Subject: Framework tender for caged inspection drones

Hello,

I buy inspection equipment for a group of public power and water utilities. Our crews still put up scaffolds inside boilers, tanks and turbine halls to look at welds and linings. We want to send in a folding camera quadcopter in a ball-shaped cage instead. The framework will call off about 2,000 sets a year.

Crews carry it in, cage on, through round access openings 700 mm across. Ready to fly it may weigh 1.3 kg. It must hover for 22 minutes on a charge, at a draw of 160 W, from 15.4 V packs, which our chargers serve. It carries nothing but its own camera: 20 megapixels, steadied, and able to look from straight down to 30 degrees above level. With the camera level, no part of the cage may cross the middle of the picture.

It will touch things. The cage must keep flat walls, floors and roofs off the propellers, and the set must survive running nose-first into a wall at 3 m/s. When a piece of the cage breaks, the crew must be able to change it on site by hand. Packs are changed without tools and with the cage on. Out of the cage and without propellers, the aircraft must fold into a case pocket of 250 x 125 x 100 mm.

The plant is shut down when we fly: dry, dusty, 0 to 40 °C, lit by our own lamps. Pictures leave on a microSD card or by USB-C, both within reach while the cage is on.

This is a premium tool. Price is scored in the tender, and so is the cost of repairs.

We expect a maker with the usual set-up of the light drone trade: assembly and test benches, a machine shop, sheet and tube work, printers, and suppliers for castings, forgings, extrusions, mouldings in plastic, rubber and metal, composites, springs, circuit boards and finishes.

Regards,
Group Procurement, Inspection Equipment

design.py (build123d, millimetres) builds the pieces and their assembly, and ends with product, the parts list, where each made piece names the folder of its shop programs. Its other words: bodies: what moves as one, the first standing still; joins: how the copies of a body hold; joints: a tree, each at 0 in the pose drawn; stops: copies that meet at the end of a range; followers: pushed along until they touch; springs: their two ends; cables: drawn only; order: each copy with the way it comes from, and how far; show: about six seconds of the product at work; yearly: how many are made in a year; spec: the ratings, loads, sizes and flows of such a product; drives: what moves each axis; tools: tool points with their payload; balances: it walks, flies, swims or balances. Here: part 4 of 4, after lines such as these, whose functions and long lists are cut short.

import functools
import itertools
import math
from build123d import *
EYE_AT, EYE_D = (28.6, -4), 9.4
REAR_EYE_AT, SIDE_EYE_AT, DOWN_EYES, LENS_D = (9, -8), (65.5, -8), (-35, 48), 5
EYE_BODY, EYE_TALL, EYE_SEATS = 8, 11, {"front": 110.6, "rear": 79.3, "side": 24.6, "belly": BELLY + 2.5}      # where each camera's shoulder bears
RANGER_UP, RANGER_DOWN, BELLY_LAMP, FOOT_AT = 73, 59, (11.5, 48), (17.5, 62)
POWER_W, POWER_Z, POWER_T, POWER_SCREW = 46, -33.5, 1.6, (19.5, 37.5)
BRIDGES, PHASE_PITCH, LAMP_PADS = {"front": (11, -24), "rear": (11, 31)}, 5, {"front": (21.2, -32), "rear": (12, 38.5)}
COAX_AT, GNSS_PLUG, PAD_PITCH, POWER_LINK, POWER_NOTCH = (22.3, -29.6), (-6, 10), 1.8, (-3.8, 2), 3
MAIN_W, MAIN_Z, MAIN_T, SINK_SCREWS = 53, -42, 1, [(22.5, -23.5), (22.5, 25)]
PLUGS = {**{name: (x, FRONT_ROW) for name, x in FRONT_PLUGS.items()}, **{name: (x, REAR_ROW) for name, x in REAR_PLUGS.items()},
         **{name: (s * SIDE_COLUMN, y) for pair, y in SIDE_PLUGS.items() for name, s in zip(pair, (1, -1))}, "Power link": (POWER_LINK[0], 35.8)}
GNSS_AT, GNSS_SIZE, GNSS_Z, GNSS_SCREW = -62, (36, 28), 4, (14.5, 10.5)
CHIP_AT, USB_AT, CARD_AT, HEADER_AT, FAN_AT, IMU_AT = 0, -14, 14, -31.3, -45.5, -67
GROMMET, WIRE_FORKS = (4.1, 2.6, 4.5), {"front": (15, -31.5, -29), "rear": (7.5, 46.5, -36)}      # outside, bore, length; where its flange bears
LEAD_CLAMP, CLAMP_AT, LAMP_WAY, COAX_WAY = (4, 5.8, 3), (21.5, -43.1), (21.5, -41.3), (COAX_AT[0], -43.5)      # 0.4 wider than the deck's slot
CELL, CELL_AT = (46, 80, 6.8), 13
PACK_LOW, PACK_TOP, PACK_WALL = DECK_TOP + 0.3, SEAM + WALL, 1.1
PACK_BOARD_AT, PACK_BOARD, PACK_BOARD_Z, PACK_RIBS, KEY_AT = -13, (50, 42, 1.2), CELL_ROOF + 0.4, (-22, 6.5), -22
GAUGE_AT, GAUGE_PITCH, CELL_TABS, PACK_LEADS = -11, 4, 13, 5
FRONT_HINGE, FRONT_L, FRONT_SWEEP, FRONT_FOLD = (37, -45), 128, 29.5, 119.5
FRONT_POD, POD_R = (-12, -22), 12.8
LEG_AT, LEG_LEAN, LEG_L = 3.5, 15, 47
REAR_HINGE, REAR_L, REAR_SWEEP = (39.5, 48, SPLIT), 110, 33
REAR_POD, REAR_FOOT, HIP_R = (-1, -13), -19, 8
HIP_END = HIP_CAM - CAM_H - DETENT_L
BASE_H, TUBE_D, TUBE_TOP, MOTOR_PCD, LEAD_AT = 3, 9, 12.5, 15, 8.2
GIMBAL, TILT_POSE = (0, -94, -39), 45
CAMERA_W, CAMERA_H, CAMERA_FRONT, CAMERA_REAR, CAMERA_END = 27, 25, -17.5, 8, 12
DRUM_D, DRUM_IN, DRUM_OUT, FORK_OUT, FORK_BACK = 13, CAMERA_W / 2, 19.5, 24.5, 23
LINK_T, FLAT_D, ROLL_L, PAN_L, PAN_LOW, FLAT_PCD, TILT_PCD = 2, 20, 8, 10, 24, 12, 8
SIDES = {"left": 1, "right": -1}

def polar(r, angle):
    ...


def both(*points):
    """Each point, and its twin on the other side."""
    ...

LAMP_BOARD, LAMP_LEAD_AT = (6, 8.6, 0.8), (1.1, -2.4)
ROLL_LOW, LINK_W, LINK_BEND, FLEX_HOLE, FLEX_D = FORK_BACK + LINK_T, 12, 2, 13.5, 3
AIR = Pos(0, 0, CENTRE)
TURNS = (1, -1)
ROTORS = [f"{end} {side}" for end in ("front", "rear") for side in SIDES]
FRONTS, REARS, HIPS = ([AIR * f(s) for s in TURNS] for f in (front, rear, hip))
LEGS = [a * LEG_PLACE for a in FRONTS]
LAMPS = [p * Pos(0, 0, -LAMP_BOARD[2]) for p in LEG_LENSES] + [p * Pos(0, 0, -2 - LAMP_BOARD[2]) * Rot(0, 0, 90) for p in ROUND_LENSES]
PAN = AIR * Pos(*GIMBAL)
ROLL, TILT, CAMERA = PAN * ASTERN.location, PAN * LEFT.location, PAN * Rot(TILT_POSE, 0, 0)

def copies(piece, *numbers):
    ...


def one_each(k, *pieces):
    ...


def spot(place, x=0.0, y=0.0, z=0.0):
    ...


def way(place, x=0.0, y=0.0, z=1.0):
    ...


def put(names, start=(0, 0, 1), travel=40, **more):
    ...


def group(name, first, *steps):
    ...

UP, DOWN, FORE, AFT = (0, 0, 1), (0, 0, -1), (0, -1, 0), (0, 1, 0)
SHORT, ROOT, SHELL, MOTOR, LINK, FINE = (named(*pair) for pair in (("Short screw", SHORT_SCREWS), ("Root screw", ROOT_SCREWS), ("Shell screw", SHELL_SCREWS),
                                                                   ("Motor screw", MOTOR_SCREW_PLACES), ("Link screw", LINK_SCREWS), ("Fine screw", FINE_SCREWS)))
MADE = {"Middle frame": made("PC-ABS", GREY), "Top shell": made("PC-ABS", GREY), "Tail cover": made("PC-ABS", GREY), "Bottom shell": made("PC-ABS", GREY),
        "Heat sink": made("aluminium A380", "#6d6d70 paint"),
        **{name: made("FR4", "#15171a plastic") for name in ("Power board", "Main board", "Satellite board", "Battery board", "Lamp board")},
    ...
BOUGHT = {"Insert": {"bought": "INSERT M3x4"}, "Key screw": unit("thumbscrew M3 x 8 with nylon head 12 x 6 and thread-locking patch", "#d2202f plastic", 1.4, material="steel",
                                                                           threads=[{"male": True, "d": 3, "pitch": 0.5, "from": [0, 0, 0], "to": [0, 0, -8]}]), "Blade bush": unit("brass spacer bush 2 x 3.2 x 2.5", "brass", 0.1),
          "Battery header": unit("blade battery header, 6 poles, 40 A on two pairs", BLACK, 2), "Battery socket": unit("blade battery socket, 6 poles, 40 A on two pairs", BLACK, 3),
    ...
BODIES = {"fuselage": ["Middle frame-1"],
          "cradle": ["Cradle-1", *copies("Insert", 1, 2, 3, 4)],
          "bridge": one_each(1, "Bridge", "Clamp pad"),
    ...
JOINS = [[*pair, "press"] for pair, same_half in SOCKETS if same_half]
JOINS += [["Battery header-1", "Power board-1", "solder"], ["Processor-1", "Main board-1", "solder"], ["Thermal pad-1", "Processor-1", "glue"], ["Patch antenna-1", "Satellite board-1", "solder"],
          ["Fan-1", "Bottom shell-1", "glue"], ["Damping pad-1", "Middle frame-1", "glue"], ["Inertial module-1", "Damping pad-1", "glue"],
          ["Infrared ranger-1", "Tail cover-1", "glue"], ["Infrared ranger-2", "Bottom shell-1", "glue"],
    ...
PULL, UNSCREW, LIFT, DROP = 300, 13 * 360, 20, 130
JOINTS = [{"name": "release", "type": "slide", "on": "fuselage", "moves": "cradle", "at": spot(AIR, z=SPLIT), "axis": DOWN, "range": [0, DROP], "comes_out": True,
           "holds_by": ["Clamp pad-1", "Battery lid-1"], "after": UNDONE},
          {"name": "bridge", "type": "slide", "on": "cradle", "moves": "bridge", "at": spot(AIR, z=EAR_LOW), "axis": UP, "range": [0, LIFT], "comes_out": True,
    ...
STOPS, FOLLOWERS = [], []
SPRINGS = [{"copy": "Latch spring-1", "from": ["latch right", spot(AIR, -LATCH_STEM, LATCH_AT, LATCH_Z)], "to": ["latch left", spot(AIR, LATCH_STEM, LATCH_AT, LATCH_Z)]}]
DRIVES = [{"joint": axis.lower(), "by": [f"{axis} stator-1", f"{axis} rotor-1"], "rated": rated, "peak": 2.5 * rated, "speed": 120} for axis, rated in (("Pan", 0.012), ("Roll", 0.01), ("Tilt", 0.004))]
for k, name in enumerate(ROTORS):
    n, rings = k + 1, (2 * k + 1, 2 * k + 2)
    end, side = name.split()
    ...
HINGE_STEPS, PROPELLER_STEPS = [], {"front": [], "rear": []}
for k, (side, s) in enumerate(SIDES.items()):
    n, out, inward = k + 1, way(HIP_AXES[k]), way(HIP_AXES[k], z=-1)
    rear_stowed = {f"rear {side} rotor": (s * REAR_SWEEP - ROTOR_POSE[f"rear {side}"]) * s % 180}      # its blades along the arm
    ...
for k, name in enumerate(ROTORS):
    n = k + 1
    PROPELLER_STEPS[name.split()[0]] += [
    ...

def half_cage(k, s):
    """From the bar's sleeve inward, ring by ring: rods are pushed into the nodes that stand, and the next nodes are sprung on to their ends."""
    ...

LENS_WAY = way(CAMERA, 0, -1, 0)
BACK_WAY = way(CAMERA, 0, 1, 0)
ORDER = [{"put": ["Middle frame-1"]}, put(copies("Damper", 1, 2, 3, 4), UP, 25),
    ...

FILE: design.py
         group("gimbal", "Fork-1", put(one_each(1, "Roll stator", "Roll rotor"), AFT, 10), put(LINK["fork"], FORE, 10), put("Cable bush-5", FORE, 5), put("Long bush-1", [1, 0, 0], 8),
               group("camera", "Camera case-1", put("Camera glass-1", LENS_WAY, 10), put(one_each(1, "Tilt rotor", "Tilt stator"), [1, 0, 0], 10),
                     put("Idler drum-1", [-1, 0, 0], 10), put(one_each(9, "Bearing outer ring", "Bearing inner ring"), [-1, 0, 0], 10)),
               # The case is still empty, so an anvil reaches in by its open back and backs the bearing's inner ring while the idler pin is pressed.
               put("@camera", DOWN, 40), put(FINE["tilt"], [1, 0, 0], 10), put("Idler pin-1", [-1, 0, 0], 12),
               put("Camera module-1", BACK_WAY, 45), put("Camera gyro-1", BACK_WAY, 10), put("Camera back-1", path=[way(CAMERA, 0, 4, 0), way(CAMERA, 0, 0, 35)]), put(FINE["camera"], BACK_WAY, 10),
               group("pan link", "Pan link-1", put("Cable bush-2", DOWN, 5), put(copies("Cable bush", 3, 4), AFT, 5), put(one_each(1, "Pan rotor", "Pan stator"), UP, 15), put(LINK["pan"], DOWN, 10)),
               put("@pan link", UP, 30), put(LINK["link"], AFT, 10)),
         put("@gimbal", DOWN, 45), put(MOTOR["pan"], UP, 15),
         group("top", "Top shell-1", group("satellite", "Satellite board-1", put("Patch antenna-1", UP, 10)), put("@satellite", DOWN, 15), put(SHORT["satellite"], DOWN, 15)),
         put("@top", UP, 20), put(SHELL["top"], DOWN, 50),
         # All leads now hang out of the open belly. The main board goes in with its sockets facing out, the leads are plugged, and the bottom shell, on its slack leads, shuts last.
         group("main", "Main board-1", put("Processor-1", DOWN, 10), put("Thermal pad-1", DOWN, 10)), put("@main", DOWN, 20), put("Heat sink-1", DOWN, 20), put(copies("Long screw", 1, 2, 3, 4), DOWN, 20),
         group("bottom", "Bottom shell-1", put(copies("Vision camera", 5, 6), UP, 20), put("Infrared ranger-2", UP, 20), put(copies("Round lens", 3, 4), UP, 20), put(copies("Lamp board", 5, 6), UP, 20),
               put("Fan-1", UP, 20)),
         put("@bottom", DOWN, 30), put(SHELL["bottom"], DOWN, 35),
         group("battery", "Battery case-1", put("Battery socket-1", UP, 35), *[put(name, UP, 35) for name in copies("Cell", 1, 2, 3, 4)], put("End shield-1", UP, 35), put("Top shield-1", UP, 10),
               put("Battery board-1", UP, 15), put("Power key-1", UP, 15),
               group("latches", "Latch spring-1", put("Battery latch-1", [1, 0, 0], 6), put("Battery latch-2", [-1, 0, 0], 6)), put("@latches", UP, 15), put("Battery lid-1", UP, 15)),
         put("@battery", UP, 45),
         *PROPELLER_STEPS["rear"], group("cradle", "Cradle-1", put(copies("Insert", 1, 2), UP, 10), put("Insert-3", [1, 0, 0], 10), put("Insert-4", [-1, 0, 0], 10)), put("@cradle", DOWN, DROP),
         group("bridge", "Bridge-1", put("Clamp pad-1", DOWN, 10)), put("@bridge", UP, LIFT), put(copies("Thumbscrew", 1, 2), UP, 15),
         *[step for k, s in enumerate(TURNS) for step in (half_cage(k, s), put(f"@half cage {k + 1}", [s, 0, 0], PULL), put(f"Key screw-{k + 1}", [s, 0, 0], 10))],
         *PROPELLER_STEPS["front"]]


def on(body, place, *points, flip=(1, 1, 1)):
    return [(body, (place * Pos(*(f * v for f, v in zip(flip, p)))).position) for p in points]


def cable(d, finish, stations):
    """From station to station, with each corner bent to a little over three diameters."""
    points = [p for _, p in stations]
    ways = [(b - a).normalized() for a, b in zip(points, points[1:])]
    through = [(*stations[0], ways[0])]
    for k, (body, p) in enumerate(stations[1:-1]):
        room = 0.48 * min((p - points[k]).length * (2 if k == 0 else 1), (points[k + 2] - p).length * (2 if k == len(ways) - 2 else 1))
        run = min(max((3.3 * d + 0.3) * math.tan(math.radians(ways[k].get_angle(ways[k + 1]) / 2)), 0.8), room)
        through += [(body, p - ways[k] * run, ways[k]), (body, p + ways[k + 1] * run, ways[k + 1])]
    through.append((*stations[-1], ways[-1]))
    return {"d": d, "finish": finish, "through": [[body, [round(v, 2) for v in p], [round(v, 3) for v in w]] for body, p, w in through]}


def cores(d, finishes, stations, pads=(), first=()):
    """Wires that lie side by side along one way, and part at its ends for their pads."""
    points = [p for _, p in stations]
    across, frames = Vector(0.3, 0.5, 0.8), []
    for k in range(len(points)):
        ahead = sum(((b - a).normalized() for a, b in zip(points[max(k - 1, 0):k + 1], points[max(k, 1):k + 2])), Vector()).normalized()
        across = (across - ahead * across.dot(ahead)).normalized()
        frames.append((across, ahead.cross(across)))
    wires = []
    for j, finish in enumerate(finishes):
        u, v = polar(d / 2 / math.sin(math.pi / len(finishes)), 360 * j / len(finishes))
        wires.append(cable(d, f"{finish} rubber", [*first[j:j + 1], *[(body, p + a * u + b * v) for (body, p), (a, b) in zip(stations, frames)], *pads[j:j + 1]]))
    return wires


def inboard(s, *points):
    return on("fuselage", AIR, *points, flip=(s, 1, 1))


def pad_pair(x, y, z, turn=0):
    """The plus and the minus pad for a lead on one of the fuselage's boards."""
    return on("fuselage", AIR * Pos(x, y, z) * Rot(0, 0, turn), *both((PAD_PITCH / 2, 0, 0)))


def lamp_pads(body, k):
    return on(body, LAMPS[k], *both((-LAMP_LEAD_AT[0], LAMP_LEAD_AT[1], 0)))


POWER_TOP = POWER_Z + POWER_T
PHASES, LAMP_LEAD, COAX, FLEX = (1.2, ("black", "white", "grey")), (0.4, ("red", "black")), (0.8, "grey rubber"), (0.3, "#a8641c plastic")
FOUR_CORES, SIX_CORES, PLUG_Z = (0.7, "black rubber"), (0.4, ("red", "black", "white", "yellow", "green", "blue")), MAIN_Z - 1.2


def arm_cables(k, s):
    side = list(SIDES)[k]
    fore, aft, flip = f"front {side} arm", f"rear {side} arm", (1, s, 1)
    (fx, fy), (rx, ry) = BRIDGES.values()
    (gx, _, gz), (hx, _, hz) = WIRE_FORKS.values()
    steps, (lx, ly), (mx, my) = [j * PHASE_PITCH for j in (-1, 0, 1)], *LAMP_PADS.values()

    def hinge(body, *points):
        return on(body, HIPS[k], *points)

    def knuckle(z, out):
        return on(fore, FRONTS[k], (60, 3.4 + out, z - 3), (24, 4.2, z - 0.5), (12, 4.4, z), (4, 7.4, z), flip=flip) + inboard(s, (36.5, -36.9, z), (30, -40.6, z))

    return [*cores(*PHASES, on(fore, FRONTS[k], (FRONT_L - LEAD_AT, 0, FRONT_POD[0] + 3.7), (FRONT_L - LEAD_AT, 0, -18), (100, 0, -17), (24, 1.9, -11.6), (12, 2, -11), (2, 6.6, -11), flip=flip)
                   + inboard(s, (33.5, -38.9, -11), (27, -43.2, -11), (gx, -43.2, -17), (gx, -43.2, gz), (gx, -28, gz)), inboard(s, *[(fx + u, fy, POWER_TOP) for u in steps])),
            *cores(*LAMP_LEAD, on(fore, LEGS[k], (1, 0, -3.5), (1, 0, 3.2)) + on(fore, FRONTS[k], (122, 2.4, -19.6), (108, 2.8, -18.4), flip=flip) + knuckle(-10.4, 0)
                   + inboard(s, (*LAMP_WAY, -14), (*LAMP_WAY, -28), (22.3, -40, -30.8), (22.3, -35, -30.8)), pad_pair(s * lx, ly, POWER_TOP, 90), lamp_pads(fore, k)),
            cable(*COAX, on(fore, LEGS[k], (-1, 2.4, 31 - LEG_L), (-1.5, 1.5, -6), (-1.5, 0, 2.2)) + on(fore, FRONTS[k], (122, 3.6, -19.8), (108, 3.4, -19.2), flip=flip) + knuckle(-11.7, 0.3)
                  + inboard(s, (26, -43, -11.7), (*COAX_WAY, -18), (*COAX_WAY, -45.7), (COAX_AT[0], -34, -45.7), (*COAX_AT, MAIN_Z - 0.6))),
            *cores(*PHASES, on(aft, REARS[k], (REAR_L - LEAD_AT, 0, REAR_POD[0] + 3.7), (REAR_L - LEAD_AT, 0, -7), (80, 0, -5), (26, 2.2, -1.6), (16, 1.8, -0.9), flip=flip)
                   + hinge(aft, (3.4, 0, 0.25 * s)) + hinge("fuselage", (HIP_END - 7.5, 0, 0.25 * s)) + inboard(s, (hx, 56, hz), (hx, 43, hz), (9, 36, hz)),
                   inboard(s, *[(rx + u, ry, POWER_Z) for u in steps])),
            *cores(*LAMP_LEAD, on(aft, REARS[k], (REAR_L - 1, 0, -13), (REAR_L - 3.6, 0, -10.3), (92, 0, -9.6), (26, 2.2, -3.6), (16, 1.8, -2.8), flip=flip)
                   + hinge(aft, (2, 0, -1.1 * s)) + hinge("fuselage", (HIP_END - 4.5, 0, -1.1 * s)) + inboard(s, (12, 57, -38), (12, 43, -34.6)), pad_pair(s * mx, my, POWER_Z), lamp_pads(aft, k + 2))]


def into(name, mouth=1):
    """The last run of a lead, into its socket under the main board; mouth is 1 if that faces astern."""
    x, y = PLUGS[name]
    return inboard(1, (x, y + 5 * mouth, PLUG_Z), (x, y, MAIN_Z - 0.6))


def down_the_shaft(name, x, y=-41.9):
    """Through the deck's front slot, beside the fan and round the main board's edge."""
    return inboard(1, (x, y, -8), (x, y, PLUG_Z)) + into(name, -1)


def down_the_tail(name, x):
    return inboard(1, (x, 63, -20), (x, 63, PLUG_Z), (x, 50, PLUG_Z)) + into(name)


def along_the_belly(name, s, *points):
    """From the bottom shell, in a loop that lets the shell lie 35 mm off while its leads are plugged."""
    return inboard(s, *points) + into(name)


TO_PAN = down_the_shaft("Gimbal", 12, -44.5)[::-1] + inboard(1, (12, -47, -1), (0, -80, -1), (0, GIMBAL[1], -1))
TO_ROLL = TO_PAN + on("pan link", PAN, (0, 0, 21.3), (0, 29, 21.3), (0, 29, FLEX_HOLE), (0, 35.8, FLEX_HOLE), (0, 35.8, 0))
TO_TILT = TO_ROLL + on("fork", PAN, (0, 22.3, 0), (11, 22.3, 5.2), (21.5, 15, 5.2), (25.2, 7.5, 5.2), (25.2, 0, 0))
GIMBAL_LEADS = [TO_PAN + on("fuselage", PAN, (0.8, 0, PAN_LOW + PAN_L), (1.5, 0, PAN_LOW + PAN_L - 2)), TO_ROLL + on("pan link", PAN, (0.8, ROLL_LOW + ROLL_L, 0), (1.5, ROLL_LOW + ROLL_L - 2, 0)),
                TO_TILT + on("fork", PAN, (DRUM_OUT, 0, 0.8), (DRUM_OUT - 2, 0, 1.5))]

# The plug stands far off the pack's middle, so the pack fits one way only.
# Power board: a controller and a six-transistor bridge for each rotor, 4 A in hover and 9.2 A at the peak (three AWG 22 wires in PTFE); 5 V for the four arm lamps (a pair each). The arms' wires are soldered to it.
# Main board, 15.4 V 1 A by a flat cable behind a 1.5 A fuse: 3.3 V 1.5 A for the processor; 5 V for the fan and the belly lamps (a pair each);
# 3.3 V for the vision cameras, rangers and inertial module (a four-core lead each), the satellite board (six cores) and the radio (a coaxial lead to each leg). Each lead has a keyed plug and a socket of its own.
# Gimbal: three drivers of 1 A on the pack's rail (three AWG 32 wires to each motor), and six cores to the camera: 3.3 V, return, the video pair, and a bus for the camera, its gyro
# and the angle sensor of each motor that it passes. The 15 round wires twist in the hollow shafts; they are threaded first, and then their crimped contacts are pushed into one plug.
CABLES = [*[c for k, s in enumerate(TURNS) for c in arm_cables(k, s)],
          *cores(*SIX_CORES, TO_TILT + on("camera", PAN, (9, 0, 0))), *[c for lead in GIMBAL_LEADS for c in cores(0.4, PHASES[1], lead)],
          cable(*FOUR_CORES, on("camera", CAMERA, (9, 2, -3), (10.2, 4.5, -3), (10.2, CAMERA_REAR + 1.7, -3), (4, CAMERA_REAR + 1.7, -3))),
          *cores(*SIX_CORES, inboard(1, (GNSS_PLUG[0], GNSS_AT + GNSS_PLUG[1], GNSS_Z - 0.6), (GNSS_PLUG[0], -44, GNSS_Z - 1.2), (-16, -44, 0), (-20, -70, -2), (-12, -70, -2), (-12, -47, -2))
                 + down_the_shaft("Satellite board", -12, -44.5)),      # with a loop for lifting the top shell
          cable(*FOUR_CORES, inboard(-1, (6, IMU_AT + 7, -8)) + down_the_shaft("Inertial module", -11)),
          *[cable(*FOUR_CORES, inboard(s, (EYE_AT[0], -106.1, -4), (EYE_AT[0], -101.5, -4), (23.5, -98, -2), (23.5, -60, -2)) + down_the_shaft(f"{side.title()} eye", s * 12.6)) for side, s in SIDES.items()],
          *[cable(*FOUR_CORES, inboard(s, (REAR_EYE_AT[0], 74.8, -8), (REAR_EYE_AT[0], 71, -8), (1.5, 69, -10)) + down_the_tail(f"{side.title()} rear eye", s * 1.5)) for side, s in SIDES.items()],
          *[cable(*FOUR_CORES, inboard(s, (EYE_SEATS["side"] - 4.5, 67, -8), (16, 69, -12), (3, 69, -14)) + down_the_tail(f"{side.title()} side eye", s * 3)) for side, s in SIDES.items()],
          cable(*FOUR_CORES, inboard(1, (0, RANGER_UP, 5.3), (0, RANGER_UP, 0)) + down_the_tail("Upper ranger", 0)),
          cable(*FOUR_CORES, along_the_belly("Front belly eye", 1, (4, DOWN_EYES[0], -46.4), (16.6, -33, -49), (16.6, 9, -49.6), (22.5, 9, -48))),
          cable(*FOUR_CORES, along_the_belly("Rear belly eye", -1, (4, DOWN_EYES[1] + 2, -46.4), (13, 62, -46.4), (20, 57, -46.6), (18, 30, -48.6), (18, 18, -48.6))),
          cable(*FOUR_CORES, along_the_belly("Lower ranger", 1, (5.5, RANGER_DOWN, -49.4), (15, 65, -47), (20, 57, -46.6), (18, 30, -48.6), (18, 18, -48.6))),
          *[c for k, (side, s) in enumerate(SIDES.items())
            for c in cores(*LAMP_LEAD, along_the_belly(f"{side.title()} lamp", s, (BELLY_LAMP[0], 51, -45.6), (16, 58, -46), (19.3, 30, -47.6), (19.3, 21, -47.6)), first=lamp_pads("fuselage", k + 4))],
          *cores(*LAMP_LEAD, along_the_belly("Fan", -1, (9.3, FAN_AT + 3, -46), (16.6, -33, -49), (16.6, 9, -49.6), (22.5, 9, -48))),
          cable(*FLEX, inboard(1, (*POWER_LINK, POWER_Z - 0.6), *[(POWER_LINK[0], y, z) for y, z in ((9, POWER_Z - 1), (14, -38.3), (43, -38.3), (43, PLUG_Z))], (*PLUGS["Power link"], MAIN_Z - 0.6))),
          *[cable(size, colour, on("battery", AIR, (x, HEADER_AT, PACK_BOARD_Z), (x, HEADER_AT, PACK_LOW + 9)))
            for x, size, colour in ((PACK_LEADS, 2.4, "red rubber"), (-PACK_LEADS, 2.4, "black rubber"), (0, 1, "white rubber"))],
          *[cable(0.4, "nickel", on("battery", AIR, (s * CELL_TABS, CELL_AT - CELL[1] / 2, z), (s * CELL_TABS, HEADER_AT, z), (s * CELL_TABS, HEADER_AT, PACK_BOARD_Z))) for s, z in ((1, 0), (-1, -20))],
          cable(*FLEX, on("battery", AIR, (0, CELL_AT - CELL[1] / 2, -6), (0, -29, -6), (0, -29, PACK_BOARD_Z)))]

SPIN_UP = lambda turns: {f"{name} rotor": 360 * turns for name in ROTORS}
product = {
    "name": "Folding camera quadcopter in a ball cage",
    "yearly": 2000,      # caged sets; trade equipment for inspection
    "pieces": {**{name: {"folder": name.lower().replace(" ", "_"), **words} for name, words in MADE.items()}, **BOUGHT},
    "bodies": BODIES,
    "joins": JOINS,
    "joints": JOINTS,
    "stops": STOPS,
    "followers": FOLLOWERS,
    "springs": SPRINGS,
    "drives": DRIVES,
    "tools": [{"on": "Camera glass-1", "at": spot(CAMERA, y=CAMERA_FRONT), "payload_kg": 0}],
    "balances": True,
    "cables": CABLES,
    "order": ORDER,
    "show": [{"move": {**SPIN_UP(1), "tilt": TILT_POSE}, "seconds": 1.2, "steady": True}, {"move": {**SPIN_UP(3), "pan": 20}, "seconds": 1.2, "steady": True},
             {"move": {**SPIN_UP(5), "pan": -20, "roll": 20, "tilt": TILT_POSE + 25}, "seconds": 1.6, "steady": True},
             {"move": {**SPIN_UP(7), "pan": 0, "roll": -20, "tilt": TILT_POSE - 90}, "seconds": 1.4, "steady": True}, {"move": {**SPIN_UP(8), "roll": 0, "tilt": 0}, "seconds": 0.8, "steady": True}],
    "spec": {"grams": 1107, "volts": 15.4, "watts": 160, "run_hours": 0.33},
}
